We want to offer university labs a six-legged walking robot with soft Fin Ray feet, for studying how legs cope with pipes, pebbles and other clutter. They need the angle and effort of every joint logged, and they compare that with their camera tracking. Expect about five a year. It's a mid-priced research machine: cost matters, but not so much that we'd accept feeble joints.

It lives indoors in the dry. Mostly it creeps along lifting one foot at a time, with short spells on three feet. The soles should wrap round anything from 10 to 40 mm in radius, and the robot should pass over 45 mm stones. The test track is 650 mm wide, and the robot may be 500 mm long at most. Aim for 4 kg with the battery and an hour's walking per charge; reckon on 80 W on average. It carries our usual PC board (101.6 mm square, holes on 90.4 x 95 mm, 19 V, 28 W) and four 14 mm tracking balls with M4 threads. The battery gets charged without taking it out. There must be a stop that kills the legs but leaves the computer logging. If the power dies and the body drops on a stone, the battery has to survive.

We're a small workshop with a lathe, a mill, saws, a hand press, filament printers (none of which runs elastic filament) and an electronics bench. Outside we can get sheet metal, castings, powder and resin printing, mouldings, springs, gears, circuit boards and finishing.

The designer's answer:

**What each foot carries**

The budget is six legs at 420 g, a 640 g battery and 1,420 g of body: 4.58 kg, or 45 N. On six feet that is 7.5 N each. With one foot lifted, I estimate 13.5 N on the worst foot. On three feet, the lone foot on its side takes half the weight, 22.5 N. A toe can also snag while its leg swings.

**Three joints in each leg**

With only swing and lift joints, raising a foot 45 mm would tilt its sole by about 24°. With a knee the shin swings out in the air but stands upright under load, even with the body raised, so each leg gets swing, lift and knee.

The lift axis stands 43.75 mm out from the swing axis. The femur is 70 mm long, and the ankle lies 104 mm below the knee. With the femur 53° above level, mid-sole is 95 mm outside the lift axis. The hips stand 140 mm apart along the body. With one foot swung 18° forward and its neighbour 18° back, about 14 mm remains between them. At the full 35° they would collide, so the controller must keep them apart.

**One servo, eighteen times**

| Joint | One foot lifted | On three feet |
|---|---|---|
| Lift | 13.5 N x 95 mm = 1.3 N m | 2.1 N m |
| Knee | 13.5 N x 53 mm = 0.7 N m | 1.2 N m |
| Swing, friction 0.7 | 9.5 N x 139 mm = 1.3 N m | 2.2 N m |

The XM430-W350 gives 4.7 N m peak through its 353.5:1 gearbox, and I count on about a fifth of that, 0.95 N m, as lasting torque. It reports angle and current for the logging. Using it everywhere means one spare and one set of interfaces.

Its horn alone would take the leg's tilting moment on one side. A bent 2 mm aluminium fork therefore grips both horn and rear idler. On three feet, 22.5 N x 139 mm becomes 77 N on each arm, 40.4 mm apart. The idler floats 0.4 mm each way, which takes up the scatter of the bends. An angle cap ties the lift servo's top to the fork.

**A femur that doesn't twist**

A swing servo at its peak pushes a snagged toe with 4.7 N m / 164 mm = 28.7 N. The toe lies 134 mm off the femur's line, so the femur sees 3.8 N m of twist. A single plate, 23 x 2 mm and free over 50 mm, would turn by 3TL/(Gbt³) = 0.12 rad, and the toe would move 16 mm.

Two plates could share the twist as a pair of opposite forces, but the idlers turn freely and the second plate would just swing. A 6 x 20 mm aluminium bar between the plates locks them together. It stands 24 mm from the knee, where it clears both servos.

**Shin and foot**

A bent U holds the knee servo on the shin, and a printed PETG saddle seats its end. The shin is PLA, printed standing on its top face so that taper and hollow core need no supports. The PLA foot root is printed solid, standing on its neck.

Root and shin join on an M4 bolt and two 2 mm pins. On three feet the ankle sees 22.5 N x 43 mm = 0.97 N m, or 97 N on each pin. Eight holes in the root let the foot be set in 45° steps.

The wedge is 25 mm wide, with five crossbeams at 10°. A pipe presses the sole onto one beam after another. Our printers can't make it, and an injection tool is too much for 30 wedges a year. We press it from Shore 95A urethane in a two-plate hand mould. Walls are 2.1 mm and beams 1.3 mm at the parting, thinning outward with half a degree of draft. Two keys slide into the root and are glued.

**A frame of two plates**

On three feet a hip passes 22.5 N x 174 mm = 3.9 N m into the body. One 2 mm plate, bent across the 34 mm width of a hip, would see 172 MPa against a yield of 193 MPa. Two plates, 36 mm apart between their middles, take the moment as 109 N of pull and push.

Both are laser-cut from 5052 sheet. Six milled 6061 blocks space them by 34 mm, the servo's own depth. The covers then carry no leg loads.

**Battery and power**

Hung under the belly, a 25 mm pack would leave about 36 mm of clearance. It goes between the frame plates, through a hatch. A PETG tray holds it 6.4 mm above a 2 mm aluminium skid plate, which takes the stones.

A four-cell pack reaches 16.8 V when full, above the servos' 14.8 V limit. Six cells at 22.2 V feed two step-down converters: 14.8 V for the legs and 19 V for the computer. Eighteen servos at 2.7 A draw 48.6 A at peak, and their converter gives 50 A for 10 s. The stop button opens the servo rail only.

**Wiring the legs**

Chained supply would put 8.1 A through a leg's first contact, which is rated for 3 A. Each servo gets its own fuse and supply pair, and only the bus is chained. The loom thins from eight cores to six to four, or 4.2, 3.8 and 3.2 mm. The knee lead runs through the hollow idlers and is tied to the femur.

**Covers and small pieces**

Head, hood and tail are sintered in PA12, open below so that the powder falls out. The lamp lens is natural PA12. Marker bases are turned, and the battery's foam pad is cut from sheet. The three circuit boards are made and populated as usual. Apart from the wedge's mould, nothing needs a tool of its own.

**Assembly and service**

Each leg is built complete on the bench, set on two dowels in the belly plate and screwed fast. The deck closes the frame, then come electronics, head, tail and hood. The battery goes in last, from below. The hood comes off with four screws. Changing a whole leg means taking the deck off, which is the price of clamping the hips between plates.

**Check against the brief**

- **Mass, 4 kg:** missed, at about 4.6 kg. Servos, battery and computer alone weigh 2.4 kg, so all the rest would have to lose a quarter of its 2.2 kg; before release we must ask the buyer whether 4.6 kg will do.
- **Length, 500 mm:** met, 449 mm from the lamp screws to the stop button; at 18° of swing the feet stay within that.
- **Track, 650 mm:** met, 532 mm standing and about 570 mm with a foot swung out.
- **45 mm stones:** missed by the gait as programmed, and to be tested under load. With unbent soles the lift joints clear 52 mm and the skid plate's screws 55 mm. With the femur raised 12° and the shin swung out 32°, a lifted foot's root would clear only about 35 mm. Each step therefore raises the femur 18° and swings the shin out 44°: the ankle rises to 62 mm, and the root, 10 mm in radius, clears about 52 mm. But the leg swings forward while it rises, so halfway the root clears only about 23 mm: the gait must be changed to lift fully first, then swing.
- **Soles on 10 to 40 mm radii:** partly missed. I estimate 14 N from mid-sole to 38 mm from the root, barely above the 13.5 N of creeping and to be tested, but only 10 N near the tip. On three feet, 22.5 N is too much. Before release the wedge needs thicker walls and beams, worked out to bear 22.5 N as far as the tip; that may cost some wrap under light loads, so it must be tested on radii of 10 and 40 mm. The model still has the 2.1 mm walls and 1.3 mm beams.
- **Joint torque:** peaks met in the walking stance, where the lift joint needs 2.7 N m at most, on three feet with the load at the sole's tip. Lift and swing pass their lasting torque even when creeping. The knee does so on three feet, or with the load at the sole's tip. The lift joint averages about 0.7 N m when creeping, but heat follows the square of torque, which makes it about 0.9 N m in a middle leg, just under the lasting 0.95; heating is to be tested.
- **One hour:** to be tested. 22.2 V x 4.5 Ah = 100 Wh gives 1.25 h at 80 W, so an hour takes 80% of the pack.
- **Charging in place:** met, through a socket in the tail.
- **PC board, tracking balls:** met, with the 90.4 x 95 mm holes, 19 V x 4 A = 76 W for the board's 28 W, and four 14 mm balls on M4 stalks.
- **Joint logging:** angle met, by an encoder in every servo. Gear friction blurs effort, so current must be calibrated against known loads.
- **Stop with the computer alive:** provided by the separate rails, to be tested. The encoders lose power with the legs, so joint angles drop out of the log; the buyer has yet to say if that is enough.
- **Drop on a stone:** to be tested. A 55 mm fall brings 2.5 J, and I expect a dent of 2.6 mm in the 6.4 mm gap. Under the tray's four bridges there is no gap, so the blow on the pack there must be worked out and tested too.
- **Femur under a snag:** to be tested. I estimate 162 MPa at the worst spot against 193 MPa.
- **Five a year:** suited by these processes.
- **Cost:** not costed; parts and labour must be priced before release.

The servos have no brakes, so the body sinks when the legs lose power. They have no end stops or seals either: limits are in software, and the robot stays in the dry.

design.py (build123d, millimetres) builds the pieces and their assembly, and ends with product, the parts list, where each made piece names the folder of its shop programs. Its other words: bodies: what moves as one, the first standing still; joins: how the copies of a body hold; joints: a tree, each at 0 in the pose drawn; cables: drawn only; order: each copy with the way it comes from, and how far; show: about six seconds of the product at work; yearly: how many are made in a year; spec: the ratings, loads, sizes and flows of such a product; drives: what moves each axis; balances: it walks, flies, swims or balances. Part 1 of 2:

FILE: design.py
"""Six-legged research robot with Fin Ray feet: 18 bus servos on an aluminium frame under printed covers."""
import math
from collections import defaultdict

from build123d import *


UP, DOWN = (Align.CENTER, Align.CENTER, Align.MIN), (Align.CENTER, Align.CENTER, Align.MAX)
X, Y, Z = Vector(1, 0, 0), Vector(0, 1, 0), Vector(0, 0, 1)


def grid(dx, dy, x=0, y=0):
    """The four corners of a hole pattern dx by dy about (x, y)."""
    return [(x + i * dx / 2, y + j * dy / 2) for i in (-1, 1) for j in (-1, 1)]


def at_level(points, z):
    return [(x, y, z) for x, y in points]


def polar(radius, angle):
    return radius * math.cos(math.radians(angle)), radius * math.sin(math.radians(angle))


# Sheet and fasteners
SHEET, BEND_R = 2, 2
CLEAR = {2: 2.2, 2.5: 2.7, 3: 3.4, 4: 4.3}
LOOSE_HOLE = 2.9  # M2.5, where a bend or a second piece lies between the holes
PITCH = {2: 0.4, 2.5: 0.45, 3: 0.5, 4: 0.7}
CLINCH_HOLE, INSERT_D, INSERT_L = 4.2, 4, 6

# Servo, to the mounting sizes of the Dynamixel X430 case: output on z, horn up, case toward -x
SERVO_L, SERVO_W, SERVO_D, SERVO_NOSE, SERVO_CORNER = 46.5, 28.5, 34, 11.25, 2
SERVO_TAIL, FACE = SERVO_L - SERVO_NOSE, SERVO_D / 2
HORN_D, HORN_T, HORN_PCD, PILOT_D, PILOT_H = 20.5, 2, 16, 8, 1.5
HUB_D, HUB_BORE, HUB_SEAT, HUB_GRIP, HUB_SLIT = 11, 6, 6, 0.08, 3.4  # the idler's hollow pin; without it, the idler's bore passes a plug lengthwise
HUB_FLANGE, HUB_FLANGE_T, SKIRT_D, SKIRT_L, IDLER_FLOAT = 12.2, 1, 14, 1.6, 0.4  # the idler floats this far each way on its pin
SPAN, BACK_SPAN = FACE + HORN_T, FACE + IDLER_FLOAT + HORN_T  # from the servo's middle to the faces of horn and idler
SIDE_MID, SIDE_HOLES, END_HOLES, TAP_DEPTH = 16, (24, 12), (16, 12), 3.5  # screws may enter the case by 3 at most
BOLT_FRONT, BOLT_BACK, BOLT_Y = 8, -32, 11  # the case's corner bolts, sunk in both faces
BOLT_BORE, BOLT_SINK, CASE_LID, BOLT_THREAD = 4.7, 2.6, 8, 6  # they pass through the lids into the middle case; a frame takes longer ones and spacer rings
BAY_X, BAY_L, BAY_DEPTH, BAY_COVER, COVER_SCREW_X, COVER_CUP = -19, 16, 9, 1, -24, 3  # the plug bay across the servo's back, open at both sides
PORT_X, PORT_Y, PORT_Z, CHANNEL_W = -18.5, 9, -13.2, 4.4  # its two sockets, the level of a lead in it, and the channel on to the hub
GEAR_D, GEAR_T, GEAR_DEPTH = 19, 4, 3  # the output gear, between its two bearings
PLUG_PITCH, PLUG_NOSE, PLUG_GRIP = 2.5, 4.5, 3  # JST EH

# Leg
HIP_X, HIP_PITCH = 100, 140
FORK_REACH, FORK_W, FORK_GAP = 28, 24, SPAN + BACK_SPAN  # the idler's float takes up the scatter of the fork's two bends
FORK_CLOCK, FORK_FLARE, NOTCH_R, NOTCH_DEPTH = 22.5, 1.5, 11, 2.5  # the arms are slotted for the servo's pilots, the web notched for the lead
CAP_T, CAP_LOW, CAP_OVER, CAP_CORNER = 1.5, 17, 28, 2  # the angle over the lift servo
COXA = FORK_REACH + CAP_T + SERVO_W / 2
FEMUR, FEMUR_W, ELBOW, ELBOW_R = 70, 23, (27, 14), 35
TIE_HOLE, TIES = 4, [(25, 11, 14), (41.5, 9, -18)]  # x, y, and the plate's direction there
SPACER_T, SPACER_W, SPACER_L, SPACER_FROM_KNEE = 6, 20, SPAN + BACK_SPAN, 24  # the bar between the femur's plates stands where neither servo sweeps
SPACER_PITCH, SPACER_TAP = 14, 8
HIP_LOOP, HIP_LOOP_R = 28, 12  # where the lead to the lift servo begins its loop beside the hip, and the room for its last bend
CRANK, SHIN_X, SHIN_TOP, TIBIA = 18, 10, 44, 104  # the knee servo leans out from the shin by CRANK
BRACKET_W, CHEEK_EDGE, CHEEK_R, SHIN_HOLES = 32, 4.5, 5, (18, 18)
CHEEK_PLAY = 0.2  # each side of the servo, as bent; the bolts draw the cheeks in
SADDLE_L, SADDLE_W, SADDLE_POCKET = 30, 28, (6.2, 2)  # seats the knee servo's end, between the cheeks
SHIN_ROWS = [(0, 32, 36, 6), (10, 31, 34, 7), (22, 27, 29, 8), (36, 25, 26, 8), (49, 23, 24, 8)]  # depth, width, thickness, corner
TONGUE_R, TONGUE_T, TONGUE_Z, SLOT_W = 8.5, 3.2, 4, 3.4  # the shin's two tongues in the root's slots
ROOT_R, ROOT_W, ROOT_L, ROOT_NECK, NECK_W = 10, 20, 18, 7, 16
INDEX_R, INDEX_HOLES, INDEX_D, INDEX_PIN = 5, 8, 2.05, (2, 18)  # two plain dowels slip through root and tongues and set the foot's angle
ANKLE_WASHER = (9, 4.3, 0.8)  # ISO 7089 M4; one on each cheek laps over the dowels' ends and shuts them in
KEY_Y, KEY_DEPTH, KEY_R, KEY_STEM, KEY_Z, KEY_BOND = 4.3, 3.5, 2.1, 2.6, (-6, 8), 0.1  # the wedge is glued into two keyholes of its root, instead of being printed with it
TOE = 12  # the wedge points down by this, so that its sole lies level
FIN_W, FIN_TIP, FIN_WALL, FIN_BASE, BEAD_X, BEAD_Y, BEAD_R, TIP_R = 25, 52, 2.1, 3, 1.8, 9, 2, 1.5  # x from the root's face; at Shore 95A the sole bears 14 N up to x = 38, and 10 N near the tip
BEAM_ANGLE, BEAM_T, BEAM_FIRST, BEAM_PITCH, BEAMS = 10, 1.3, 3.2, 2.75, 5
FIN_DRAFT = 0.5  # each way from the middle, where the thicknesses hold
EYES, EYE_L, EYE_W, EYE_H, EYE_HOLE, EYE_FLOOR = (5, 26, 47), 4, 4.5, 3.5, 1.3, 0.1
FIN_SLOPE = math.degrees(math.atan2(BEAD_Y, FIN_TIP - BEAD_X))

STANCE = 53
LEGS = {"left front": (-1, -1, 20, STANCE, 0), "left middle": (-1, 0, 16, STANCE, 0), "left rear": (-1, 1, 12, STANCE, 0),
        "right front": (1, -1, 7, STANCE, 0), "right middle": (1, 0, 6, STANCE, 0), "right rear": (1, 1, -19, 56, 28)}
SWING_RANGE, LIFT_RANGE, KNEE_RANGE = (-35, 35), (-90, 90), (-5 - STANCE, 145 - STANCE)  # limits in the controller, which also keeps neighbouring legs apart
# As the femur sinks from 60 to 90 degrees below level, the controller raises the knee's folded limit by a degree for each, which keeps the foot off hip and belly.
HIP_Z = IDLER_FLOAT / 2 + SIDE_MID - polar(FEMUR, STANCE)[1] + TIBIA + polar(ROOT_L + FIN_TIP, TOE)[1] + TIP_R

# Frame, measured from the middle of the hip servos
DECK, BELLY = FACE + SHEET, -FACE - SHEET
ROWS = (-HIP_PITCH, 0, HIP_PITCH)
MOUNT_T, MOUNT_W, MOUNT_EAR, MOUNT_PLAY, MOUNT_BORE, MOUNT_WEB, MOUNT_SCREW_Y, MOUNT_TAP, MOUNT_EDGE = 8, 34, 3, 0.2, 5, 3, 13.5, 8, 0.4
DOWEL_D, DOWEL_L, DOWEL_Y, DOWEL_HOLE, DOWEL_PLAY, DOWEL_SLOT = 3, 6, 8, 4.5, 0.1, 0.6  # two dowels set each hip on the belly plate, in a hole and a slot
MOUNT_X = HIP_X - SERVO_TAIL
MOUNTS = [(s * (MOUNT_X - MOUNT_T / 2), y) for s in (-1, 1) for y in ROWS]
MOUNT_SCREWS = [(x, y + j * MOUNT_SCREW_Y) for x, y in MOUNTS for j in (-1, 1)]
DECK_W, DECK_L, TAB_END = 103, 336, 87
DECK_WINDOWS = [(0, -120, 66, 70), (0, -62, 76, 22), (0, -28, 70, 24), (0, 35, 66, 34), (0, 82, 66, 34), (-17, 138, 44, 36), (33, 138, 14, 32)]
BELLY_L, NOSE_W, NOSE_L, NOSE_CUT = 320, 104, 404, 14
BELLY_WINDOWS = [(0, -135, 80, 70), (0, 152, 80, 40)]
PACK, STRAP_W, STRAP_T, STRAP_Y = (90, 140, 25), 16, 1.5, 40
TRAY_W, TRAY_FRONT, TRAY_BACK, TRAY_WALL, TRAY_H, TRAY_FLOOR, TRAY_LAP = 99, -73, 112, 2.5, 12, 2.4, 12
TRAY_TAPER, TRAY_KEY = (1.5, 5), 12  # the rim's lead-in; one cut corner lets the tray in one way only
BRIDGE_W, BRIDGE_H, BRIDGE_T, STRAP_WAY = 14, 4, 2, STRAP_W + 1  # the pack lies on four bridges, and its straps run under them
PACK_PAD = (80, 60, 5)  # foam on the pack, between its straps and under the inertial unit's nuts
TRAY_SCREWS = [(x, y) for x in (-36, 36) for y in (TRAY_FRONT - 7, TRAY_BACK + 7)]

# Covers: stations along the body as y, half width, top
WALL, CHIN, CROWN, SHOULDER_R, CHIN_R, NOSE_R, SEAM, LIP = 2, -23, 9, 28, 8, 10, 0.6, 6
PANEL = 3.5  # the tail's end wall takes a blow on the stop button
HALF_W, HOOD_END, BODY_END = 63, 118, 210
HEAD_ROWS = [(-BODY_END, 61, 87), (-188, 62.2, 91.5), (-165, 62.8, 95), (-142, HALF_W, 97.2), (-HOOD_END, HALF_W, 98)]
HOOD_ROWS = [(-HOOD_END + SEAM, HALF_W, 98), (-40, HALF_W, 98.5), (40, HALF_W, 97), (HOOD_END - SEAM, HALF_W, 92)]
TAIL_ROWS = [(HOOD_END, HALF_W, 92), (142, HALF_W, 89.5), (165, 62.8, 86), (188, 62.2, 81), (BODY_END, 61, 75)]
ARCH_TOP, ARCH_W = 22, (48, 68)  # the openings for the hips
VENTS, VENT_PITCH, VENT_W, VENT_Y = 5, 16, 5, (-58, 66)
LUG_H, HOOD_SCREWS, CAP_SCREWS = 9, grid(117, 140), [(-46, 183), (46, 183), (0, 196)]
HOOD_LUG, LUG_EDGE = (8, 12), 0.5  # the hood's lugs pass 3 mm outside the deck and its looms
LOOP_X, LOOP_TOP = (8, 43), 105
LOOP_NOTCH = LOOP_X[1] - LOOP_X[0] + 7
LAMP_Z, LAMP_R, LAMPS, LAMP_D, LAMP_HOLES, LAMP_BOARD, LENS_T, LENS_POST = 66, 10, 8, 5, (20, 20), 28, 1.2, 2.5
MARKER_D, MARKER_RIM, MARKER_H, MARKER_TOP_D, MARKER_BALL, BALL_THREAD = 19, 6, 9, 8, 14, 7
HEAD_MARKER, SIDE_MARKER_X, HEAD_STALK, SIDE_STALK = (25, -140, 96.5), 76.5, 45, 35

# Electrics
PCB = 1.6
CONTROL, CONTROL_AT, CONTROL_HOLES, CONTROL_POST = (96, 96), (0, -120), (82, 84), 8
LEG_PORTS = {leg: (side * 41, row * 24) for leg, (side, row, *_) in LEGS.items()}
POWER_PORT, USB_PORT, STOP_PORT, LAMP_PORT = (-21, 41), (13, 24), (6, 42), (19, 42)  # the last two lie under the hood, clear of the head
POWER, POWER_AT, POWER_HOLES = (84, 50), (0, 82), (74, 40)
BATTERY_PORT, OUTLET_PORT, PANEL_PORT, FUSE_AT, FUSE = (-22, -2), (25, 14), (-4, 21), (-13, 12), (20, 6, 17)
COMPUTER, COMPUTER_HOLES, COMPUTER_POST, COMPUTER_PORT_Z = 101.6, (90.4, 95), 20, 7  # UCFF board
FRONT_USB_X, REAR_USB_X, JACK_X, USB_GRIP, MINI_USB_H = 32, -8, 30, 25, 24
IMU, IMU_HOLES, IMU_FLANGE = (28, 24, 8), 36, 3
CONVERTER_POST, TERMINAL_H, TERMINAL_Y, TERMINAL_PITCH = 6, 12, 19, 8
SERVO_SUPPLY, SERVO_SUPPLY_AT, SERVO_SUPPLY_HOLES = (64, 53), (-17, 138), (57, 46)
COMPUTER_SUPPLY, COMPUTER_SUPPLY_AT, COMPUTER_SUPPLY_HOLES = (30, 53), (33, 138), (23, 46)
XT60, XT60_NOSE, XT60_GRIP, XT60_PITCH, XT60_PIN = (16, 8.2, 10), 7, 12, 7.2, 4.5
SWITCH_AT, SWITCH_CUT, SWITCH_DEPTH, SWITCH_TABS = (-18, 47), (28.5, 22), 26, (0, 10)
STOP_AT, STOP_D, STOP_DEPTH, STOP_RISE, STOP_TRAVEL = (24, 40), 16, 28, 27, 4
CHARGE_AT, CHARGE_D, CHARGE_DEPTH, CHARGE_TAGS = (-18, 14), 12, 18.5, (0, -4)
CORE, SLEEVE, CORD, WIRE = 1.1, 0.25, 3, 4  # a thin-wall core of 22 AWG (JST EH crimps 1.0 to 1.9); the wall of a braided sleeve; a moulded cord; a 12 AWG power wire
PACKED = {8: 3.31, 6: 3, 4: 2.42}  # so many cores lie within a circle of so many diameters
LOOM, HIP_LEAD, LEAD = (math.ceil(10 * (PACKED[cores] * CORE + 2 * SLEEVE) - 0.01) / 10 for cores in (8, 6, 4))  # a leg's three stretches: 4.2, 3.8 and 3.2
BEND = 3.05  # a lead's least radius, in diameters
RISER_X, HARNESS_X = 54.5, 49.5  # the looms come up beside the deck; the middle and rear ones then lie on it, inside the way of the hood's lugs
HARNESS_TIE_X, HARNESS_TIE_Y, HARNESS_RISE = 44, (-56, 70), -68  # they are tied beside both lugs, and rise to the controller
HARNESS_TIES = [(s * HARNESS_TIE_X, y) for y in HARNESS_TIE_Y for s in (-1, 1)]


# ---------------------------------------------------------------- leg pieces

RING = [polar(HORN_PCD / 2, 45 * k) for k in range(8)]
IDLER_RING = RING[1::2]
FORK_RING = [polar(HORN_PCD / 2, FORK_CLOCK + 45 * k) for k in range(-3, 3)]
PILOT_HOLE = PILOT_D + 0.2


def bent_band(width, height, thickness=SHEET):
    """A closed band of sheet, width by height outside; brackets are trimmed from it."""
    with BuildSketch() as band:
        RectangleRounded(width, height, BEND_R + thickness)
        RectangleRounded(width - 2 * thickness, height - 2 * thickness, BEND_R, mode=Mode.SUBTRACT)
    return band.sketch


def fork_arm():
    """One arm of the fork. The servo's pilot runs down its flared slot and stops on the axis."""
    mouth = [(-HORN_PCD / 2, PILOT_HOLE / 2), (-FORK_W / 2, PILOT_HOLE / 2 + FORK_FLARE)]
    with BuildSketch() as arm:
        Circle(FORK_W / 2)
        Rectangle(FORK_REACH, FORK_W, align=(Align.MIN, Align.CENTER))
        Circle(PILOT_HOLE / 2, mode=Mode.SUBTRACT)
        Polygon((0, PILOT_HOLE / 2), *mouth, *[(x, -y) for x, y in mouth[::-1]], (0, -PILOT_HOLE / 2), align=None, mode=Mode.SUBTRACT)
        fillet(arm.vertices().sort_by(Axis.X)[:2], 1)
        with Locations(*FORK_RING):
            Circle(CLEAR[2] / 2, mode=Mode.SUBTRACT)
    return arm.sketch


def web_cuts():
    """Holes for the lift servo's side, and a notch in each edge that clears its lead; x runs up the web."""
    with BuildSketch() as cuts:
        with Locations(*grid(*SIDE_HOLES)):
            Circle(CLEAR[2.5] / 2)
        with GridLocations(0, FORK_W + 2 * (NOTCH_R - NOTCH_DEPTH), 1, 2):
            Circle(NOTCH_R)
    return cuts.sketch


WEB = Plane((0, 0, 0), x_dir=Z, z_dir=X)


def make_coxa_fork():
    with BuildPart() as fork:
        with BuildSketch(Plane.XZ):
            add(bent_band(2 * FORK_REACH, FORK_GAP + 2 * SHEET))
        extrude(amount=FORK_W, both=True)
        extrude(fork_arm(), amount=FORK_GAP, both=True, mode=Mode.INTERSECT)
        with BuildSketch(WEB):
            add(web_cuts())
        extrude(amount=FORK_REACH, mode=Mode.SUBTRACT)
    return fork.part


CAP_TOP = SERVO_TAIL - SIDE_MID + CAP_T
CAP_HOLES = [(CAP_T + SERVO_W / 2 + END_HOLES[0] / 2, j * END_HOLES[1] / 2) for j in (-1, 1)]


def make_coxa_cap():
    """An angle between the fork's web and the lift servo, which ties the servo's top end to the web."""
    with BuildPart() as cap:
        with BuildSketch(Plane.XZ):
            with Locations((CAP_OVER, 0)):
                add(bent_band(2 * CAP_OVER, 2 * CAP_TOP, CAP_T))
            with Locations((0, -CAP_LOW)):
                Rectangle(CAP_OVER, CAP_LOW + CAP_TOP, align=Align.MIN, mode=Mode.INTERSECT)
        extrude(amount=FORK_W / 2, both=True)
        fillet(cap.edges().filter_by(Axis.Z).group_by(Axis.X)[-1] + cap.edges().filter_by(Axis.X).group_by(Axis.Z)[0], CAP_CORNER)
        with BuildSketch(WEB):
            add(web_cuts())
        extrude(amount=CAP_T, mode=Mode.SUBTRACT)
        with Locations(*[(x, y, CAP_TOP) for x, y in CAP_HOLES]):
            Hole(CLEAR[2.5] / 2, CAP_T)
    return cap.part


SPACER_AT = Pos(FEMUR, 0) * Rot(0, 0, -math.degrees(math.atan2(ELBOW[1], FEMUR - ELBOW[0]))) * Pos(-SPACER_FROM_KNEE, 0)
SPACER_HOLES = [(0, j * SPACER_PITCH / 2) for j in (-1, 1)]


def femur_outline(screws):
    with BuildSketch() as outline:
        with BuildLine() as spine:
            FilletPolyline((0, 0), ELBOW, (FEMUR, 0), radius=ELBOW_R)
        SlotArc(spine.wire(), FEMUR_W)
        with Locations((0, 0), (FEMUR, 0)):
            Circle(PILOT_HOLE / 2, mode=Mode.SUBTRACT)
            with Locations(*screws):
                Circle(CLEAR[2] / 2, mode=Mode.SUBTRACT)
        with Locations(*[tie[:2] for tie in TIES]):
            Circle(TIE_HOLE / 2, mode=Mode.SUBTRACT)
        with Locations(SPACER_AT):
            with Locations(*SPACER_HOLES):
                Circle(CLEAR[3] / 2, mode=Mode.SUBTRACT)
    return outline.sketch


def make_femur_plate():
    with BuildPart() as plate:
        extrude(femur_outline(RING), amount=SHEET)
    return plate.part


def make_femur_idler_plate():
    # Two slots let it slide under the plugged knee lead
    with BuildPart() as plate:
        with BuildSketch() as plan:
            add(femur_outline(IDLER_RING))
            with Locations((0, 0), (FEMUR, 0)):
                Rectangle(HUB_SLIT, FEMUR_W, align=(Align.CENTER, Align.MAX), mode=Mode.SUBTRACT)
            fillet(plan.vertices().filter_by(lambda v: min(abs(abs(v.X - x) - HUB_SLIT / 2) for x in (0, FEMUR)) < 0.01 and v.Y < -HORN_PCD / 2), 1)
        extrude(amount=SHEET)
    return plate.part


def make_femur_spacer():
    # Ties the two plates, so that they take the leg's twist as a couple between horns and idlers
    with BuildPart() as spacer:
        Box(SPACER_T, SPACER_W, SPACER_L)
        with Locations(*[Plane((x, y, j * SPACER_L / 2), z_dir=Z * j) for x, y in SPACER_HOLES for j in (-1, 1)]):
            Hole(1.5, SPACER_TAP)  # M3
            Hole((3 - PITCH[3]) / 2, SPACER_TAP + 2)
    return spacer.part


KNEE_SERVO = Rot(0, 0, 90 + CRANK)  # in the shank's frame: origin on the knee, x outward, y up
SERVO_ON_SHIN = Pos(-SHIN_X, SHIN_TOP) * KNEE_SERVO
CHEEK_HOLES = [tuple((SERVO_ON_SHIN * Pos(BOLT_BACK, j * BOLT_Y)).position)[:2] for j in (1, -1)]
CHEEK = FACE + CHEEK_PLAY + SHEET


def cheek():
    """The tibia bracket from the side; its top edge slants with the knee servo."""
    slope = math.tan(math.radians(CRANK))
    top = [(x, CHEEK_HOLES[0][1] + (x - CHEEK_HOLES[0][0]) * slope + CHEEK_EDGE * math.hypot(1, slope)) for x in (BRACKET_W / 2, -BRACKET_W / 2)]
    with BuildSketch() as side:
        Polygon((-BRACKET_W / 2, 0), (BRACKET_W / 2, 0), *top, align=None)
        fillet(side.vertices().sort_by(Axis.Y)[2:], CHEEK_R)
        with Locations(*CHEEK_HOLES):
            Circle(LOOSE_HOLE / 2, mode=Mode.SUBTRACT)
    return side.sketch


def make_tibia_bracket():
    with BuildPart() as bracket:
        with BuildSketch(Plane.YZ):
            with Locations((SHIN_TOP / 2, 0)):
                add(bent_band(SHIN_TOP, 2 * CHEEK))
        extrude(amount=BRACKET_W, both=True)
        extrude(cheek(), amount=SERVO_D, both=True, mode=Mode.INTERSECT)
        with BuildSketch(Plane.XZ):
            with Locations(*grid(*SHIN_HOLES)):
                Circle(CLEAR[3] / 2)
        extrude(amount=-SHEET, mode=Mode.SUBTRACT)
    return bracket.part


def servo_outline():
    with BuildSketch() as outline:
        with Locations((SERVO_NOSE - SERVO_L / 2, 0)):
            Rectangle(SERVO_L, SERVO_W)
        chamfer(outline.vertices(), SERVO_CORNER)
    return outline.sketch


def make_knee_saddle():
    # Sits on the shin screws' heads; the knee servo stops in it, centred by its own bevelled corners
    with BuildPart() as saddle:
        with BuildSketch():
            with Locations((0, SHEET)):
                Rectangle(SADDLE_L, SHIN_TOP, align=(Align.CENTER, Align.MIN))
            with Locations(SERVO_ON_SHIN):
                add(servo_outline(), mode=Mode.SUBTRACT)
                with Locations((SERVO_CORNER - SERVO_TAIL, 0)):
                    Rectangle(SERVO_L, 2 * SERVO_L, align=(Align.MIN, Align.CENTER), mode=Mode.SUBTRACT)
        extrude(amount=SADDLE_W / 2, both=True)
        with BuildSketch(Plane.XZ.offset(-SHEET)):
            with Locations(*grid(*SHIN_HOLES)):
                Circle(SADDLE_POCKET[0] / 2)
        extrude(amount=-SADDLE_POCKET[1], mode=Mode.SUBTRACT)
    return saddle.part


ANKLE = TIBIA - SHIN_TOP
INDEX_PINS = [polar(INDEX_R, j * 90 - TOE) for j in (1, -1)]  # from the ankle, in the shin


def make_shin():
    with BuildPart() as shin:
        for depth, width, thickness, corner in SHIN_ROWS:
            with BuildSketch(Plane.XZ.offset(depth)):
                RectangleRounded(width, thickness, corner)
        loft()
        with BuildSketch(*[Plane.XY.offset(j * TONGUE_Z - TONGUE_T / 2) for j in (-1, 1)]):
            with Locations((0, TONGUE_R - ANKLE)):
                SlotCenterToCenter(2 * TONGUE_R, 2 * TONGUE_R, rotation=90)
            with Locations((0, -ANKLE)):
                Circle(CLEAR[4] / 2, mode=Mode.SUBTRACT)
                with Locations(*INDEX_PINS):
                    Circle(INDEX_D / 2, mode=Mode.SUBTRACT)
        extrude(amount=TONGUE_T)
        with BuildSketch():  # hollow core
            Polygon((0, 0), (0, -43), (8, -33), (8, 0), align=None)
        revolve(axis=Axis.Y, mode=Mode.SUBTRACT)
        with BuildSketch(Plane.XZ):
            with Locations(*grid(*SHIN_HOLES)):
                Circle(INSERT_D / 2)
        extrude(amount=INSERT_L + 1.5, mode=Mode.SUBTRACT)
    return shin.part


def anchors(face, play=0.0):
    with BuildSketch() as key:
        with Locations((face - KEY_DEPTH, -KEY_Y), (face - KEY_DEPTH, KEY_Y)):
            Circle(KEY_R + play)
            Rectangle(KEY_DEPTH + 1, KEY_STEM + 2 * play, align=(Align.MIN, Align.CENTER))
    return key.sketch


def make_foot_root():
    with BuildPart() as root:
        with BuildSketch():
            with BuildLine():
                FilletPolyline((0, ROOT_R), (ROOT_R, ROOT_R), (ROOT_L, ROOT_NECK), radius=6)
                Line((ROOT_L, ROOT_NECK), (ROOT_L, 0))
                CenterArc((0, 0), ROOT_R, 90, 90)
                mirror(about=Plane.XZ)
            make_face()
        extrude(amount=ROOT_W / 2, both=True)
        with BuildSketch(Plane.XZ):  # the cheeks draw in toward the neck
            with BuildLine():
                FilletPolyline((-2 * ROOT_R, ROOT_W / 2), (ROOT_R, ROOT_W / 2), (ROOT_L, NECK_W / 2), radius=6)
                Polyline((ROOT_L, NECK_W / 2), (ROOT_L, ROOT_W), (-2 * ROOT_R, ROOT_W), (-2 * ROOT_R, ROOT_W / 2))
            make_face()
            mirror(about=Plane.XZ)
        extrude(amount=2 * ROOT_R, both=True, mode=Mode.SUBTRACT)
        fillet([e for e in root.edges() if abs(e.center().Z) > NECK_W / 2 + 0.1 and abs(e.tangent_at(0.5).X) + abs(e.center().Y) > 1], 2)
        with BuildSketch(Plane.XY.offset(KEY_Z[0])):  # keyholes, open to one side
            add(anchors(ROOT_L, KEY_BOND))
        extrude(amount=ROOT_W, mode=Mode.SUBTRACT)
        with BuildSketch(Plane.XZ):
            with Locations((-ROOT_R / 2, -TONGUE_Z), (-ROOT_R / 2, TONGUE_Z)):
                SlotOverall(3 * ROOT_R, SLOT_W)
        extrude(amount=ROOT_R, both=True, mode=Mode.SUBTRACT)
        with BuildSketch():
            Circle(CLEAR[4] / 2)
            with PolarLocations(INDEX_R, INDEX_HOLES):
                Circle(INDEX_D / 2)
        extrude(amount=ROOT_W, both=True, mode=Mode.SUBTRACT)
    return root.part


FIN_BACK = Plane((BEAD_X, BEAD_Y, 0), x_dir=Z, z_dir=(*polar(1, -FIN_SLOPE), 0))  # z runs down the wedge's back, -y stands up from it


def make_fin_ray_wedge():
    """Sole and back meet at the tip. Five beams at 10 degrees run beside the sole, from the base to the back;
    a pipe presses the sole onto one after the other, so that it wraps the pipe and stiffens as the load grows."""
    slope, shift = math.tan(math.radians(FIN_SLOPE)), FIN_WALL / 2 / math.sin(math.radians(FIN_SLOPE))
    with BuildSketch() as cells:
        apex = FIN_TIP - shift
        Polygon((FIN_BASE, -(apex - FIN_BASE) * slope), (apex, 0), (FIN_BASE, (apex - FIN_BASE) * slope), align=None)
        with Locations(*[(BEAD_X, BEAM_FIRST + k * BEAM_PITCH - BEAD_Y) for k in range(BEAMS)]):
            Rectangle(2 * FIN_TIP, BEAM_T, rotation=BEAM_ANGLE, mode=Mode.SUBTRACT)
        fillet(cells.vertices(), 0.45)
    with BuildPart() as wedge:
        with BuildSketch():
            half = (FIN_TIP + shift - BEAD_X) * slope
            Polygon((0, -BEAD_Y), (BEAD_X, -half), (FIN_TIP, -shift * slope), (FIN_TIP, shift * slope), (BEAD_X, half), (0, BEAD_Y), align=None)
            with Locations((BEAD_X, -BEAD_Y), (BEAD_X, BEAD_Y)):
                Circle(BEAD_R)
            with Locations((FIN_TIP, 0)):
                Circle(TIP_R)
        extrude(amount=FIN_W / 2, taper=FIN_DRAFT)
        extrude(cells.sketch, amount=FIN_W / 2, taper=-FIN_DRAFT, mode=Mode.SUBTRACT)
        mirror(about=Plane.XY)
        with BuildSketch(Plane.XY.offset(KEY_Z[0])):
            add(anchors(0))
        extrude(amount=KEY_Z[1] - KEY_Z[0])
        chamfer(wedge.edges().filter_by_position(Axis.X, -ROOT_L, -0.1).group_by(Axis.Z)[0], 0.4)  # the keys' lead-in
        with BuildSketch(FIN_BACK):  # the strip that carries the eyes
            Rectangle(EYE_W + 3, FIN_WALL / 2 + 0.3, align=(Align.CENTER, Align.MAX))
        extrude(amount=math.hypot(FIN_TIP - BEAD_X, BEAD_Y))
        with BuildSketch(*[FIN_BACK.offset(s - EYE_L / 2) for s in EYES]):
            Rectangle(EYE_W, EYE_H, align=(Align.CENTER, Align.MAX))
            with Locations((0, -EYE_H)):
                Circle(EYE_W / 2)
                with Locations((EYE_FLOOR + EYE_W / 2, 0)):  # each eye is open to one side and ends short of the parting, so its blade stands on one mould half
                    SlotOverall(EYE_W, EYE_HOLE, mode=Mode.SUBTRACT)
        extrude(amount=EYE_L)
    return wedge.part


# ---------------------------------------------------------------- frame pieces

def make_hip_mount():
    # Stands between the frame plates; the hip servo's end seats on z = 0 between two ears
    with BuildPart() as mount:
        with Locations((0, 0, -MOUNT_T)):
            Box(MOUNT_W, SERVO_D, MOUNT_T + MOUNT_EAR, align=UP)
        Box(SERVO_W + MOUNT_PLAY, SERVO_D, MOUNT_EAR, align=UP, mode=Mode.SUBTRACT)
        chamfer(mount.edges().filter_by(Axis.Y).group_by(Axis.Z)[-1], MOUNT_EDGE)
        with Locations(Plane((0, 0, -MOUNT_T), z_dir=-Z, x_dir=X)):
            with Locations(*grid(*END_HOLES)):
                CounterBoreHole(CLEAR[2.5] / 2, MOUNT_BORE / 2, MOUNT_T - MOUNT_WEB, MOUNT_T)
        for j in (-1, 1):
            with Locations(*[Plane((i * MOUNT_SCREW_Y, j * FACE, -MOUNT_T / 2), z_dir=-Y * j) for i in (-1, 1)]):
                Cylinder(1.5, MOUNT_TAP, align=UP, mode=Mode.SUBTRACT)  # M3
                Cylinder((3 - PITCH[3]) / 2, MOUNT_TAP + 2, align=UP, mode=Mode.SUBTRACT)
            with Locations(*[Plane((i * DOWEL_Y, j * FACE, -MOUNT_T / 2), z_dir=Y * j) for i in (-1, 1)]):  # both ends alike
                CounterSinkHole(DOWEL_D / 2, DOWEL_D / 2 + 0.3, DOWEL_HOLE, 90)
    return mount.part


TAB_SCREWS = [(s * (HIP_X + BOLT_BACK), y + j * BOLT_Y) for s in (-1, 1) for y in ROWS for j in (-1, 1)]
POSTS = {CONTROL_POST: grid(*CONTROL_HOLES, *CONTROL_AT), COMPUTER_POST: grid(*COMPUTER_HOLES),
         CONVERTER_POST: grid(*SERVO_SUPPLY_HOLES, *SERVO_SUPPLY_AT) + grid(*COMPUTER_SUPPLY_HOLES, *COMPUTER_SUPPLY_AT) + grid(*POWER_HOLES, *POWER_AT)}
IMU_SCREWS = [(i * IMU_HOLES / 2, 0) for i in (-1, 1)]
COVER_SCREWS = {"Head": [(x, -y) for x, y in CAP_SCREWS], "Tail": CAP_SCREWS, "Hood": HOOD_SCREWS}


def make_deck_plate():
    """Its six tabs lie on the hip servos; the waist between them lets the leg leads up."""
    with BuildPart() as deck:
        with BuildSketch() as plan:
            Rectangle(DECK_W, DECK_L)
            with Locations(*[(0, y) for y in ROWS]):
                Rectangle(2 * MOUNT_X + 2, MOUNT_W + 2)
                Rectangle(2 * TAB_END, SERVO_W + 1)
            fillet(plan.vertices().filter_by(lambda v: abs(abs(v.X) - MOUNT_X - 1) > 0.1), 4)
            fillet(plan.vertices().filter_by(lambda v: abs(abs(v.X) - MOUNT_X - 1) < 0.1), 1.5)
            for x, y, width, length in DECK_WINDOWS:
                with Locations((x, y)):
                    RectangleRounded(width, length, 6, mode=Mode.SUBTRACT)
            for points, hole in ((MOUNT_SCREWS, CLEAR[3]), (TAB_SCREWS, LOOSE_HOLE), (HARNESS_TIES, TIE_HOLE), (sum(POSTS.values(), IMU_SCREWS), CLINCH_HOLE)):
                with Locations(*points):
                    Circle(hole / 2, mode=Mode.SUBTRACT)
        extrude(amount=SHEET)
    return deck.part


def nose_outline(play=0.0):
    """The belly plate's two ends, which reach into head and tail."""
    with BuildSketch() as nose:
        Rectangle(NOSE_W + 2 * play, NOSE_L + 2 * play)
        chamfer(nose.vertices(), NOSE_CUT)
        fillet(nose.vertices(), 4)
    return nose.sketch


def tray_outline(inset=0.0):
    """The tray's rim and, a little larger, its hatch; the left rear corner is cut."""
    with BuildSketch() as outline:
        with Locations((0, (TRAY_FRONT + TRAY_BACK) / 2)):
            Rectangle(TRAY_W, TRAY_BACK - TRAY_FRONT)
        chamfer(outline.vertices().group_by(Axis.Y)[-1].sort_by(Axis.X)[0], TRAY_KEY)
        fillet(outline.vertices(), 3)
        if inset:
            offset(amount=-inset)
    return outline.sketch


def make_belly_plate():
    # The frame's floor, with the battery hatch and the air inlets
    with BuildPart() as belly:
        with BuildSketch():
            add(nose_outline())
            RectangleRounded(2 * HALF_W, BELLY_L - 60, 3)
            with Locations(*[(0, y) for y in ROWS]):
                RectangleRounded(2 * MOUNT_X + 2, MOUNT_W + 2, 2)
            add(tray_outline(-0.5), mode=Mode.SUBTRACT)
            with Locations(*[(x, y + DOWEL_Y) for x, y in MOUNTS]):
                SlotCenterToCenter(DOWEL_SLOT, DOWEL_D + DOWEL_PLAY, rotation=90, mode=Mode.SUBTRACT)
            with Locations(*[(x, y - DOWEL_Y) for x, y in MOUNTS]):
                Circle((DOWEL_D + DOWEL_PLAY) / 2, mode=Mode.SUBTRACT)
            for x, y, width, length in BELLY_WINDOWS:  # cooling air comes in here
                with Locations((x, y)):
                    with GridLocations(width / 7, 0, 7, 1):
                        SlotOverall(length, 7, rotation=90, mode=Mode.SUBTRACT)
            for points, hole in ((sum(COVER_SCREWS.values(), MOUNT_SCREWS), CLEAR[3]), (TRAY_SCREWS, CLINCH_HOLE)):
                with Locations(*points):
                    Circle(hole / 2, mode=Mode.SUBTRACT)
        extrude(amount=SHEET)
    return belly.part


def hatch_lid():
    """The outline of the tray's flange and of the skid plate; it laps over the hatch all round."""
    with BuildSketch() as lid:
        with Locations((0, (TRAY_FRONT + TRAY_BACK) / 2)):
            RectangleRounded(TRAY_W + 7, TRAY_BACK - TRAY_FRONT + 2 * TRAY_LAP, 8)
        with Locations(*TRAY_SCREWS):
            Circle(CLEAR[3] / 2, mode=Mode.SUBTRACT)
    return lid.sketch


def make_battery_tray():
    # An open frame on the skid plate, which holds the strapped pack 6.4 mm clear of it; the pack's lead lies in the bay behind
    bridges, bridge_l, stop_y = grid(PACK[0] - BRIDGE_W, 2 * STRAP_Y), STRAP_WAY + 2 * BRIDGE_H, (PACK[1] + TRAY_WALL + 1) / 2
    with BuildPart() as tray:
        extrude(tray_outline(), amount=TRAY_H)
        chamfer(tray.edges().group_by(Axis.Z)[-1], *TRAY_TAPER, reference=tray.faces().sort_by(Axis.Z)[-1])
        extrude(tray_outline(TRAY_WALL), amount=TRAY_H, mode=Mode.SUBTRACT)
        with Locations(*[(x, y, 0) for x, y in bridges]):
            Box(BRIDGE_W, bridge_l, BRIDGE_H, align=UP)
            Box(BRIDGE_W, STRAP_WAY, BRIDGE_H - BRIDGE_T, align=UP, mode=Mode.SUBTRACT)
        with Locations(*grid(TRAY_W, 2 * STRAP_Y)):  # gaps in the rim, for threading the straps
            Box(2 * TRAY_WALL, STRAP_WAY, TRAY_H, align=UP, mode=Mode.SUBTRACT)
        with Locations((0, stop_y)):
            Box(TRAY_W - TRAY_WALL, TRAY_WALL, BRIDGE_H + 3, align=UP)
        with BuildSketch():
            add(hatch_lid())
            add(tray_outline(TRAY_WALL), mode=Mode.SUBTRACT)
            with Locations(*grid(PACK[0] - BRIDGE_W + TRAY_WALL, 2 * STRAP_Y)):  # the floor stays only under the bridges and the pack's rear stop
                Rectangle(BRIDGE_W + TRAY_WALL, bridge_l)
            with Locations((0, stop_y)):
                Rectangle(TRAY_W, TRAY_WALL)
        extrude(amount=-TRAY_FLOOR)
    return tray.part


def make_skid_plate():
    # Closes the hatch under the tray, and takes the stones when the body drops
    with BuildPart() as skid:
        extrude(hatch_lid(), amount=SHEET)
    return skid.part


def make_battery_pad():
    # Self-adhesive foam
    with BuildPart() as pad:
        with BuildSketch():
            RectangleRounded(*PACK_PAD[:2], 3)
        extrude(amount=PACK_PAD[2])
    return pad.part


# ---------------------------------------------------------------- covers

def cover_section(half, top, inset=0.0, bottom=CHIN):
    """The body's outline from the front: upright sides, a crowned top, round shoulders."""
    crown_r = (half ** 2 + CROWN ** 2) / (2 * CROWN)
    side = top - crown_r + math.sqrt((crown_r - inset) ** 2 - (half - inset) ** 2)
    with BuildSketch() as section:
        with BuildLine():
            Polyline((inset - half, side), (inset - half, bottom + inset), (half - inset, bottom + inset), (half - inset, side))
            ThreePointArc((half - inset, side), (0, top - inset), (inset - half, side))
        make_face()
        fillet(section.vertices().group_by(Axis.Y)[-1], SHOULDER_R - inset)
        fillet(section.vertices().group_by(Axis.Y)[0], CHIN_R - inset)
    return section.sketch


def cover_skin(rows, inset=0.0, nose=0, bottom=CHIN):
    """The solid through the stations; nose (-1 front, 1 rear) is the end that is closed and rounded."""
    with BuildPart() as skin:
        for y, half, top in rows:
            with BuildSketch(Plane.XZ.offset(-y + (nose * inset if y == nose * BODY_END else 0))):
                add(cover_section(half, top, inset, bottom))
        loft()
        if nose:
            fillet(skin.faces().sort_by(Axis.Y)[0 if nose < 0 else -1].edges(), min(NOSE_R, CHIN_R - 0.5) - inset)
    return skin.part


def hip_arches():
    with BuildPart() as arches:
        with BuildSketch(Plane.YZ):
            for y in ROWS:
                Polygon((y - ARCH_W[1] / 2, CHIN - 1), (y + ARCH_W[1] / 2, CHIN - 1), (y + ARCH_W[0] / 2, ARCH_TOP), (y - ARCH_W[0] / 2, ARCH_TOP), align=None)
        extrude(amount=HALF_W + 5, both=True)
    return arches.part


def end_cover(rows, nose):
    """The shell of head or tail: open below, with a lip under the hood and three lugs that stand on the belly plate."""
    _, half, top = rows[-1 if nose < 0 else 0]
    screws = [(x, nose * y) for x, y in CAP_SCREWS]
    with BuildPart() as lugs:
        with BuildSketch(Plane.XY.offset(-FACE)):
            for x, y in screws:
                with Locations((x + math.copysign(10, x), y) if x else (x, y + nose * 10)):
                    SlotCenterToCenter(20, 10, rotation=0 if x else 90)
        extrude(amount=LUG_H)
        add(cover_skin(rows, WALL / 2, nose), mode=Mode.INTERSECT)
    with BuildPart() as lip:
        for inset, reach in ((WALL / 2 + 0.3, 0), (WALL + 0.4, LIP)):
            with BuildSketch(Plane.XZ.offset(-nose * (HOOD_END + 3))):
                add(cover_section(half, top, inset))
                add(cover_section(half, top, 2 * WALL, 2 * CHIN), mode=Mode.SUBTRACT)
            extrude(amount=nose * (3 + reach))
        split(bisect_by=Plane.XY.offset(ARCH_TOP + 2))
    with BuildPart() as cover:
        add(cover_skin(rows, 0, nose))
        add(cover_skin(rows, WALL, nose), mode=Mode.SUBTRACT)
        add(hip_arches(), mode=Mode.SUBTRACT)
        with BuildSketch(Plane.XY.offset(-FACE)):
            add(nose_outline(0.5))
        extrude(amount=CHIN, mode=Mode.SUBTRACT)
        add([lugs.part, lip.part])
        with BuildSketch(Plane.XY.offset(-FACE)):
            with Locations(*screws):
                Circle(INSERT_D / 2)
        extrude(amount=INSERT_L + 1.5, mode=Mode.SUBTRACT)
    return cover.part


FRONT, REAR = Plane.XZ.offset(BODY_END), Plane((0, BODY_END, 0), x_dir=X, z_dir=Y)


def on_tail(x, z):
    return Location(REAR) * Pos(x, -z)


def make_head():
    x, y, z = HEAD_MARKER
    with BuildPart() as head:
        add(end_cover(HEAD_ROWS, -1))
        with Locations((-x, y, z), (x, y, z)):  # level seats for the marker bases
            Cylinder(MARKER_D / 2 + 0.5, 4.5, align=DOWN)
            Cylinder(MARKER_D / 2 + 0.5, 5, align=UP, mode=Mode.SUBTRACT)
        with BuildSketch(FRONT):
            with Locations((0, LAMP_Z)):
                with PolarLocations(LAMP_R, LAMPS, 180 / LAMPS):
                    Circle(LAMP_D / 2)
                with Locations(*grid(*LAMP_HOLES)):
                    Circle(CLEAR[2] / 2)
        extrude(amount=-WALL, mode=Mode.SUBTRACT)
    return head.part


def make_tail():
    # The rear cover, which carries main switch, stop button and charge socket
    with BuildPart() as panel:
        add(cover_skin(TAIL_ROWS, WALL / 2, 1))
        split(bisect_by=REAR.offset(-PANEL))
        with Locations(on_tail(*SWITCH_AT)):  # the switch snaps into the plain wall
            Box(SWITCH_CUT[0] + 5, SWITCH_CUT[1] + 2, PANEL, align=DOWN, mode=Mode.SUBTRACT)
    with BuildPart() as tail:
        add([end_cover(TAIL_ROWS, 1), panel.part])
        with Locations(on_tail(*SWITCH_AT)):
            Box(SWITCH_CUT[0] + 0.2, SWITCH_CUT[1], WALL, align=DOWN, mode=Mode.SUBTRACT)
        for at, d in ((STOP_AT, STOP_D), (CHARGE_AT, CHARGE_D)):
            with Locations(on_tail(*at)):
                Hole(d / 2 + 0.15, PANEL)
        with Locations((sum(LOOP_X) / 2, HOOD_END - LIP, LAMP_Z)):  # the lip is cut away under the loop of the computer's supply lead
            Box(LOOP_NOTCH, 2 * LIP, LOOP_TOP, align=UP, mode=Mode.SUBTRACT)
    return tail.part


def make_hood():
    with BuildPart() as hood:
        add(cover_skin(HOOD_ROWS, bottom=2 * CHIN))
        add(cover_skin(HOOD_ROWS, WALL, bottom=2 * CHIN), mode=Mode.SUBTRACT)
        split(bisect_by=Plane.XY.offset(-FACE))
        add(hip_arches(), mode=Mode.SUBTRACT)
        with BuildSketch(*[Plane((x, y, -FACE), x_dir=X * x, z_dir=-Y * x) for x, y in HOOD_SCREWS]):  # lugs with a sloping top, which can't hook a lead
            half = HOOD_LUG[0] / 2
            Polygon((LUG_EDGE - half, 0), (half, 0), (half, LUG_H + HOOD_LUG[0]), (-half, LUG_H), (-half, LUG_EDGE), align=None)
        extrude(amount=HOOD_LUG[1] / 2, both=True)
        with Locations(*[Plane((x, y, -FACE), z_dir=-Z) for x, y in HOOD_SCREWS]):
            Hole(INSERT_D / 2, INSERT_L + 1.5)
        with BuildSketch(Plane.XY.offset(LAMP_Z)):
            with Locations((0, sum(VENT_Y) / 2)):
                with GridLocations(VENT_PITCH, 0, VENTS, 1):
                    SlotOverall(VENT_Y[1] - VENT_Y[0], VENT_W, rotation=90)
            with Locations((0, -HOOD_END)):  # finger notch
                SlotOverall(16, 9)
            with Locations((sum(LOOP_X) / 2, HOOD_END)):  # one notch for the whole loop, so that the hood lifts past it
                RectangleRounded(LOOP_NOTCH, 2 * LIP + 2, 3)
        extrude(amount=LOOP_TOP, mode=Mode.SUBTRACT)
    return hood.part


def make_lamp_lens():
    """Eight translucent studs fill the windows in the face; four posts hold the lamp board off."""
    with BuildPart() as lens:
        with BuildSketch():
            RectangleRounded(LAMP_BOARD, LAMP_BOARD, 3)
        extrude(amount=-LENS_T)
        with PolarLocations(LAMP_R, LAMPS, 180 / LAMPS):
            Cylinder(LAMP_D / 2 - 0.35, WALL + 0.4, align=UP)
        chamfer(lens.edges().group_by(Axis.Z)[-1], 0.4)
        with Locations(*grid(*LAMP_HOLES)):
            Cylinder(2.4, LENS_T + LENS_POST, align=DOWN)
            Hole(CLEAR[2] / 2, LENS_T + LENS_POST)
    return lens.part


def make_marker_base():
    with BuildPart() as base:
        with BuildSketch(Plane.XZ):
            Polygon((2, 0), (MARKER_D / 2, 0), (MARKER_D / 2, MARKER_RIM), (MARKER_TOP_D / 2, MARKER_H), (2, MARKER_H), align=None)  # M4 through
        revolve()
    return base.part


def bare_board(width, length, holes, hole):
    with BuildPart() as board:
        with BuildSketch():
            RectangleRounded(width, length, 3)
            with Locations(*grid(*holes)):
                Circle(hole / 2, mode=Mode.SUBTRACT)
        extrude(amount=PCB)
    return board.part


def make_controller_board():
    # USB to RS-485, the stop relay with its soft start, and six leg outlets with a fuse for each servo
    with BuildPart() as board:
        add(bare_board(*CONTROL, CONTROL_HOLES, 3.2))
        for port, pitch, d in ((POWER_PORT, XT60_PITCH, XT60_PIN), (USB_PORT, 7.3, 2)):  # the two sockets' large pins
            with Locations((*port, PCB)):
                with GridLocations(pitch, 0, 2, 1):
                    Hole(d / 2, PCB)
    return board.part


def make_power_board():
    # Battery inlet, main fuse, the main switch's transistors and the charge inlet
    with BuildPart() as board:
        add(bare_board(*POWER, POWER_HOLES, 3.2))
        with Locations((*BATTERY_PORT, PCB), (*OUTLET_PORT, PCB)):
            with GridLocations(XT60_PITCH, 0, 2, 1):
                Hole(XT60_PIN / 2, PCB)
        with Locations((*FUSE_AT, PCB)):  # the fuse holder's peg
            Hole(1.2, PCB)
    return board.part


def make_lamp_board():
    return bare_board(LAMP_BOARD, LAMP_BOARD, LAMP_HOLES, 2.2)


# ---------------------------------------------------------------- bought units

def plug_nose(pins):
    """JST EH: the plug's nose and the socket's cavity, keyed by a rib."""
    with BuildSketch() as nose:
        Rectangle(pins * PLUG_PITCH + 0.5, 2.4)
        with Locations((0, 1.2)):
            Rectangle(1.2, 0.7)
    return nose.sketch


SERVO_PORTS = {j: Plane((PORT_X, j * PORT_Y, BAY_DEPTH - FACE), x_dir=X * j, z_dir=-Z) for j in (-1, 1)}
FACES = {j: Plane((0, 0, j * FACE), x_dir=X, z_dir=Z * j) for j in (-1, 1)}  # the servo's back and front
CASE_TAPS = [((-SIDE_MID + u, j * SERVO_W / 2, v), Y * j) for u, v in grid(*SIDE_HOLES) for j in (-1, 1)] + [((-SERVO_TAIL, u, v), -X) for u, v in grid(*END_HOLES)]
REAR_BOLTS = [(BOLT_BACK, j * BOLT_Y) for j in (-1, 1)]

def make_servo_case():
    """Holds the coreless motor, the 353.5:1 spur train, two output bearings, the encoder and the driver."""
    with BuildPart() as case:
        extrude(servo_outline(), amount=FACE, both=True)
        with BuildSketch(*[face.offset(-CASE_LID) for face in FACES.values()]):  # seams of the three-part case
            add(servo_outline())
            offset(amount=-0.3, kind=Kind.INTERSECTION, mode=Mode.SUBTRACT)
        extrude(amount=0.4, mode=Mode.SUBTRACT)
        with BuildSketch(FACES[1]):
            Circle(HORN_D / 2 + 0.3)
            Circle(6, mode=Mode.SUBTRACT)  # thrust washer
        extrude(amount=-0.8, mode=Mode.SUBTRACT)
        with Locations(FACES[1]):
            Hole(PILOT_D / 2, 10)
        with Locations((0, 0, FACE - GEAR_DEPTH + 0.05)):
            Cylinder(GEAR_D / 2 + 0.3, GEAR_T + 0.1, align=DOWN, mode=Mode.SUBTRACT)
        with BuildSketch(*FACES.values()):  # the front bolts' sunk heads
            with Locations(*[(BOLT_FRONT, j * BOLT_Y) for j in (-1, 1)]):
                Circle(BOLT_BORE / 2)
                Circle(2.1, mode=Mode.SUBTRACT)
                RegularPolygon(1, 6, major_radius=False)
        extrude(amount=-1.3, mode=Mode.SUBTRACT)
        with Locations(*FACES.values()):
            with Locations(*REAR_BOLTS):
                CounterBoreHole(CLEAR[2.5] / 2, BOLT_BORE / 2, BOLT_SINK, CASE_LID)
                Hole(1.25, CASE_LID + BOLT_THREAD)
        with Locations(*[Plane(at, z_dir=way) for at, way in CASE_TAPS]):
            Cylinder(1.25, TAP_DEPTH, align=DOWN, mode=Mode.SUBTRACT)
        with Locations(FACES[-1]):  # the idler's seat, the plug bay, the channel between them and the cover's boss
            CounterBoreHole((HUB_D - HUB_GRIP) / 2, SKIRT_D / 2 + 0.2, SKIRT_L, HUB_SEAT)
            with Locations((BAY_X, 0)):
                Box(BAY_L, SERVO_W, BAY_DEPTH, align=DOWN, mode=Mode.SUBTRACT)
            with Locations((BAY_X / 2, 0)):
                Box(-BAY_X, CHANNEL_W, HUB_SEAT, align=DOWN, mode=Mode.SUBTRACT)
            with Locations((COVER_SCREW_X - 0.5, 0, -COVER_CUP)):
                Box(6, 5, BAY_DEPTH - COVER_CUP, align=DOWN)
            with Locations((COVER_SCREW_X, 0, -COVER_CUP)):
                Hole(1, 5)
        with BuildSketch(*SERVO_PORTS.values()):
            add(plug_nose(4))
        extrude(amount=-PLUG_NOSE, mode=Mode.SUBTRACT)
    return case.part


def make_cable_cover():
    """Closes the servo's plug bay and keeps the leads in it; drawn in one with its captive M2 screw."""
    with BuildPart() as cover:
        with Locations((BAY_X - COVER_SCREW_X, 0)):
            Box(BAY_L - 0.3, SERVO_W, BAY_COVER, align=DOWN)
        Cylinder(2.7, COVER_CUP, align=DOWN)
        Cylinder(1, COVER_CUP + 4, align=DOWN)
        with BuildSketch():
            Circle(2.1)
            Circle(1.8, mode=Mode.SUBTRACT)
            RegularPolygon(0.75, 6, major_radius=False)
        extrude(amount=-1.2, mode=Mode.SUBTRACT)
    return cover.part


def make_servo_horn():
    with BuildPart() as horn:
        for d, height in ((HORN_D, HORN_T), (PILOT_D, HORN_T + PILOT_H)):
            Cylinder(d / 2, height, align=UP)
            chamfer(horn.edges().group_by(Axis.Z)[-1], 0.4)
        Cylinder(PILOT_D / 2 - 0.02, 9.8, align=DOWN)  # output shaft
        with Locations((0, 0, -GEAR_DEPTH)):
            Cylinder(GEAR_D / 2, GEAR_T, align=DOWN)
        with Locations((0, 0, HORN_T)):
            with PolarLocations(HORN_PCD / 2, 8):
                Hole(1, HORN_T)
        with BuildSketch(Plane.XY.offset(HORN_T + PILOT_H)):  # socket of the centre screw
            RegularPolygon(1, 6, major_radius=False)
        extrude(amount=-1.5, mode=Mode.SUBTRACT)
    return horn.part


def make_idler():
    with BuildPart() as idler:
        Cylinder(HORN_D / 2, HORN_T, align=UP)
        chamfer(idler.edges().group_by(Axis.Z)[-1], 0.4)
        Cylinder(SKIRT_D / 2, SKIRT_L, align=DOWN)
        with Locations((0, 0, HORN_T)):
            CounterBoreHole(HUB_D / 2 + 0.03, HUB_FLANGE / 2 + 0.1, HUB_FLANGE_T + 2 * IDLER_FLOAT)
            with Locations(*RING):
                Hole(1, HORN_T)
    return idler.part


def make_idler_cap():
    """The hollow pin that the idler turns on, slit to go over a lead; its flange keeps the idler on, and its pilot guards the lead from the plate's edge."""
    with BuildPart() as cap:
        with Locations((0, 0, HORN_T)):
            Cylinder(PILOT_D / 2, IDLER_FLOAT + SHEET, align=UP)
            Cylinder(HUB_FLANGE / 2, HUB_FLANGE_T, align=DOWN)
            Cylinder(HUB_D / 2, HUB_SEAT + HORN_T, align=DOWN)
        Hole(HUB_BORE / 2)
        chamfer(cap.edges().group_by(Axis.Z)[-1] + [cap.edges().group_by(Axis.Z)[0].sort_by(SortBy.RADIUS)[-1]], 0.4)
        Box(HUB_FLANGE, HUB_SLIT, 3 * HUB_SEAT, align=(Align.MAX, Align.CENTER, Align.CENTER), mode=Mode.SUBTRACT)
    return cap.part


def make_plug(pins):
    with BuildPart() as plug:
        Box(pins * PLUG_PITCH + 2, 3.8, PLUG_GRIP, align=UP)
        extrude(plug_nose(pins), amount=-PLUG_NOSE)
    return plug.part


SOCKET_H = 6


def make_socket(pins):
    with BuildPart() as socket:
        Box(pins * PLUG_PITCH + 2.5, 4, SOCKET_H, align=UP)
        with BuildSketch(Plane.XY.offset(SOCKET_H)):
            add(plug_nose(pins))
        extrude(amount=-PLUG_NOSE, mode=Mode.SUBTRACT)
    return socket.part


def xt60(inset=0.0):
    """XT60 outline, keyed by two cut corners on its minus side."""
    with BuildSketch() as outline:
        Rectangle(XT60[0] - 2 * inset, XT60[1] - 2 * inset)
        chamfer(outline.vertices().group_by(Axis.X)[0], 2.4 - inset / 2)
        fillet(outline.vertices().group_by(Axis.X)[-1], 0.8)
    return outline.sketch


def make_power_plug():
    with BuildPart() as plug:
        extrude(xt60(), amount=XT60_GRIP)
        extrude(xt60(1), amount=-XT60_NOSE)
    return plug.part


def make_power_socket():
    with BuildPart() as socket:
        extrude(xt60(), amount=XT60[2])
        with BuildSketch(Plane.XY.offset(XT60[2])):
            add(xt60(1))
        extrude(amount=-XT60_NOSE, mode=Mode.SUBTRACT)
    return socket.part


def make_battery():
    with BuildPart() as pack:
        Box(*PACK, align=UP)
        fillet(pack.edges().filter_by(Axis.Y), 2)
    return pack.part


def make_battery_strap():
    with BuildPart() as strap:
        with BuildSketch(Plane.XZ):
            with Locations((0, (PACK[2] - BRIDGE_T) / 2)):
                RectangleRounded(PACK[0] + 2 * STRAP_T, PACK[2] + BRIDGE_T + 2 * STRAP_T, STRAP_T)
                Rectangle(PACK[0], PACK[2] + BRIDGE_T, mode=Mode.SUBTRACT)
        extrude(amount=STRAP_W / 2, both=True)
    return strap.part


COMPUTER_PORTS = {"front": Plane((FRONT_USB_X, -COMPUTER / 2, COMPUTER_PORT_Z), x_dir=X, z_dir=-Y), "rear": Plane((REAR_USB_X, COMPUTER / 2, COMPUTER_PORT_Z), x_dir=X, z_dir=Y),
                  "jack": Plane((JACK_X, COMPUTER / 2, COMPUTER_PORT_Z), x_dir=X, z_dir=Y)}
USB_A, COOLER_SCREWS = (12, 4.5, 9), [(-39, -4), (-6, -39), (-6, 31)]


def make_computer_board():
    with BuildPart() as computer:
        add(bare_board(COMPUTER, COMPUTER, COMPUTER_HOLES, 3.2))
        with Locations((0, -20, 0), (0, 22, 0)):  # memory, disk and wireless cards
            Box(70, 30, 5, align=DOWN)
        for name, port in COMPUTER_PORTS.items():
            with Locations(port):
                Box(15, 2 * (COMPUTER_PORT_Z - PCB), 14, align=DOWN)
                if name == "jack":
                    Hole(2.75, USB_A[2])
                else:
                    Box(*USB_A, align=DOWN, mode=Mode.SUBTRACT)
        with Locations((-28, COMPUTER / 2 - 8, PCB)):  # network socket
            Box(16, 16, 13, align=UP)
        with Locations(*at_level(COOLER_SCREWS, PCB)):
            Hole(1, PCB + 2)
    return computer.part


def make_computer_cooler():
    with BuildPart() as cooler:
        with BuildSketch():
            with Locations((-6, -4)):
                RectangleRounded(58, 62, 14)
        extrude(amount=17)
        with BuildSketch():
            with Locations(*COOLER_SCREWS):
                RectangleRounded(10, 10, 3)
                Circle(CLEAR[2] / 2, mode=Mode.SUBTRACT)
        extrude(amount=SHEET)
        with Locations((-6, -4, 17)):
            Hole(21, 9)
            Cylinder(9, 9, align=DOWN)
            with PolarLocations(14.5, 11):
                Box(12, 1, 9, rotation=(0, 0, 25), align=DOWN)
        with Locations((30, -4, 0)):
            Box(16, 40, 3, align=UP)
            with GridLocations(0, 3.9, 1, 11):
                Box(16, 1, 15, align=UP)
    return cooler.part


def make_usb_plug():
    with BuildPart() as plug:
        Box(16, 8, USB_GRIP, align=UP)
        fillet(plug.edges().filter_by(Axis.Z), 2)
        Box(*USB_A, align=DOWN)
    return plug.part


def make_barrel_plug():
    with BuildPart() as plug:
        Cone(5, 3.5, USB_GRIP, align=UP)
        Cylinder(2.75, USB_A[2], align=DOWN)
    return plug.part


MINI_USB, MINI_SOCKET_H = (6.8, 3, 6), 8


def make_mini_usb_socket():
    with BuildPart() as socket:
        Box(7.8, 4, MINI_SOCKET_H, align=UP)
        with Locations((0, 0, MINI_SOCKET_H)):
            Box(*MINI_USB, align=DOWN, mode=Mode.SUBTRACT)
    return socket.part


def make_mini_usb_plug():
    with BuildPart() as plug:
        Box(10.5, 7, MINI_USB_H - MINI_SOCKET_H, align=UP)
        fillet(plug.edges().filter_by(Axis.Z), 2)
        Box(*MINI_USB, align=DOWN)
    return plug.part


def make_inertial_unit():
    with BuildPart() as unit:
        Box(*IMU, align=UP)
        fillet(unit.edges().filter_by(Axis.Z), 2)
        with BuildSketch():
            SlotCenterToCenter(IMU_HOLES, 8)
            with Locations(*IMU_SCREWS):
                Circle(CLEAR[3] / 2, mode=Mode.SUBTRACT)
        extrude(amount=IMU_FLANGE)
    return unit.part


def make_converter(size, holes, sinks):
    """An open step-down module: input terminals at +y, output terminals at -y."""
    with BuildPart() as module:
        add(bare_board(*size, holes, 3.2))
        with Locations((0, 0, PCB)):
            Cylinder(size[0] / 6, 13, align=UP)  # choke
            with GridLocations(0, 2 * TERMINAL_Y, 1, 2):
                Box(2 * TERMINAL_PITCH - 1, 9, TERMINAL_H - PCB, align=UP)
            for x in sinks:
                with Locations((x, 0)):
                    Box(12, 30, 3, align=UP)
                    with GridLocations(0, 4.1, 1, 8):
                        Box(12, 1.3, 30, align=UP)
    return module.part


def make_switch_housing():
    with BuildPart() as housing:
        Box(31, 25, 2.2, align=UP)
        fillet(housing.edges().filter_by(Axis.Z), 1)
        Box(SWITCH_CUT[0] - 0.3, SWITCH_CUT[1] - 0.3, 17, align=DOWN)
        with BuildSketch(Plane.XZ):  # snap wedges
            end = SWITCH_CUT[0] / 2 - 0.2
            Polygon((end, -0.8), (end + 0.75, -3.4), (end, -11), align=None)
            mirror(about=Plane.YZ)
        extrude(amount=4.8, both=True)
        with Locations((0, 0, -5.6)):
            Box(SWITCH_CUT[0] - 2.3, SWITCH_CUT[1] - 1.7, 10, align=UP, mode=Mode.SUBTRACT)
        with Locations(Location((0, 0, 1.1), (90, 0, 0))):
            Cylinder(0.65, SWITCH_CUT[1] - 0.8, mode=Mode.SUBTRACT)
        with Locations(*[(x, 0, -17) for x in SWITCH_TABS]):
            Box(0.8, 6.3, SWITCH_DEPTH - 17, align=DOWN)
    return housing.part


def make_switch_rocker():
    r = SWITCH_CUT[0] / 2 - 1.3
    with BuildPart() as rocker:
        with BuildSketch(Plane.XZ):
            Circle(r)
            Polygon((0, 1.4), (r, 3.2), (r, -2), (-r, -2), (-r, 3.2), align=None, mode=Mode.INTERSECT)
        extrude(amount=SWITCH_CUT[1] / 2 - 1, both=True)
        Cylinder(0.6, SWITCH_CUT[1] - 0.9, rotation=(90, 0, 0))
    return rocker.part


def make_stop_body():
    with BuildPart() as body:
        Cylinder(10, 5, align=UP)
        fillet(body.edges().group_by(Axis.Z)[-1], 1.2)
        Cylinder(STOP_D / 2, 9.5, align=DOWN)
        with Locations((0, 0, -9.5)):
            Box(11, 11, STOP_DEPTH - 9.5, align=DOWN)  # contact block
        with Locations((0, 0, 5)):
            Hole(6.7, STOP_TRAVEL + 1)
    return body.part
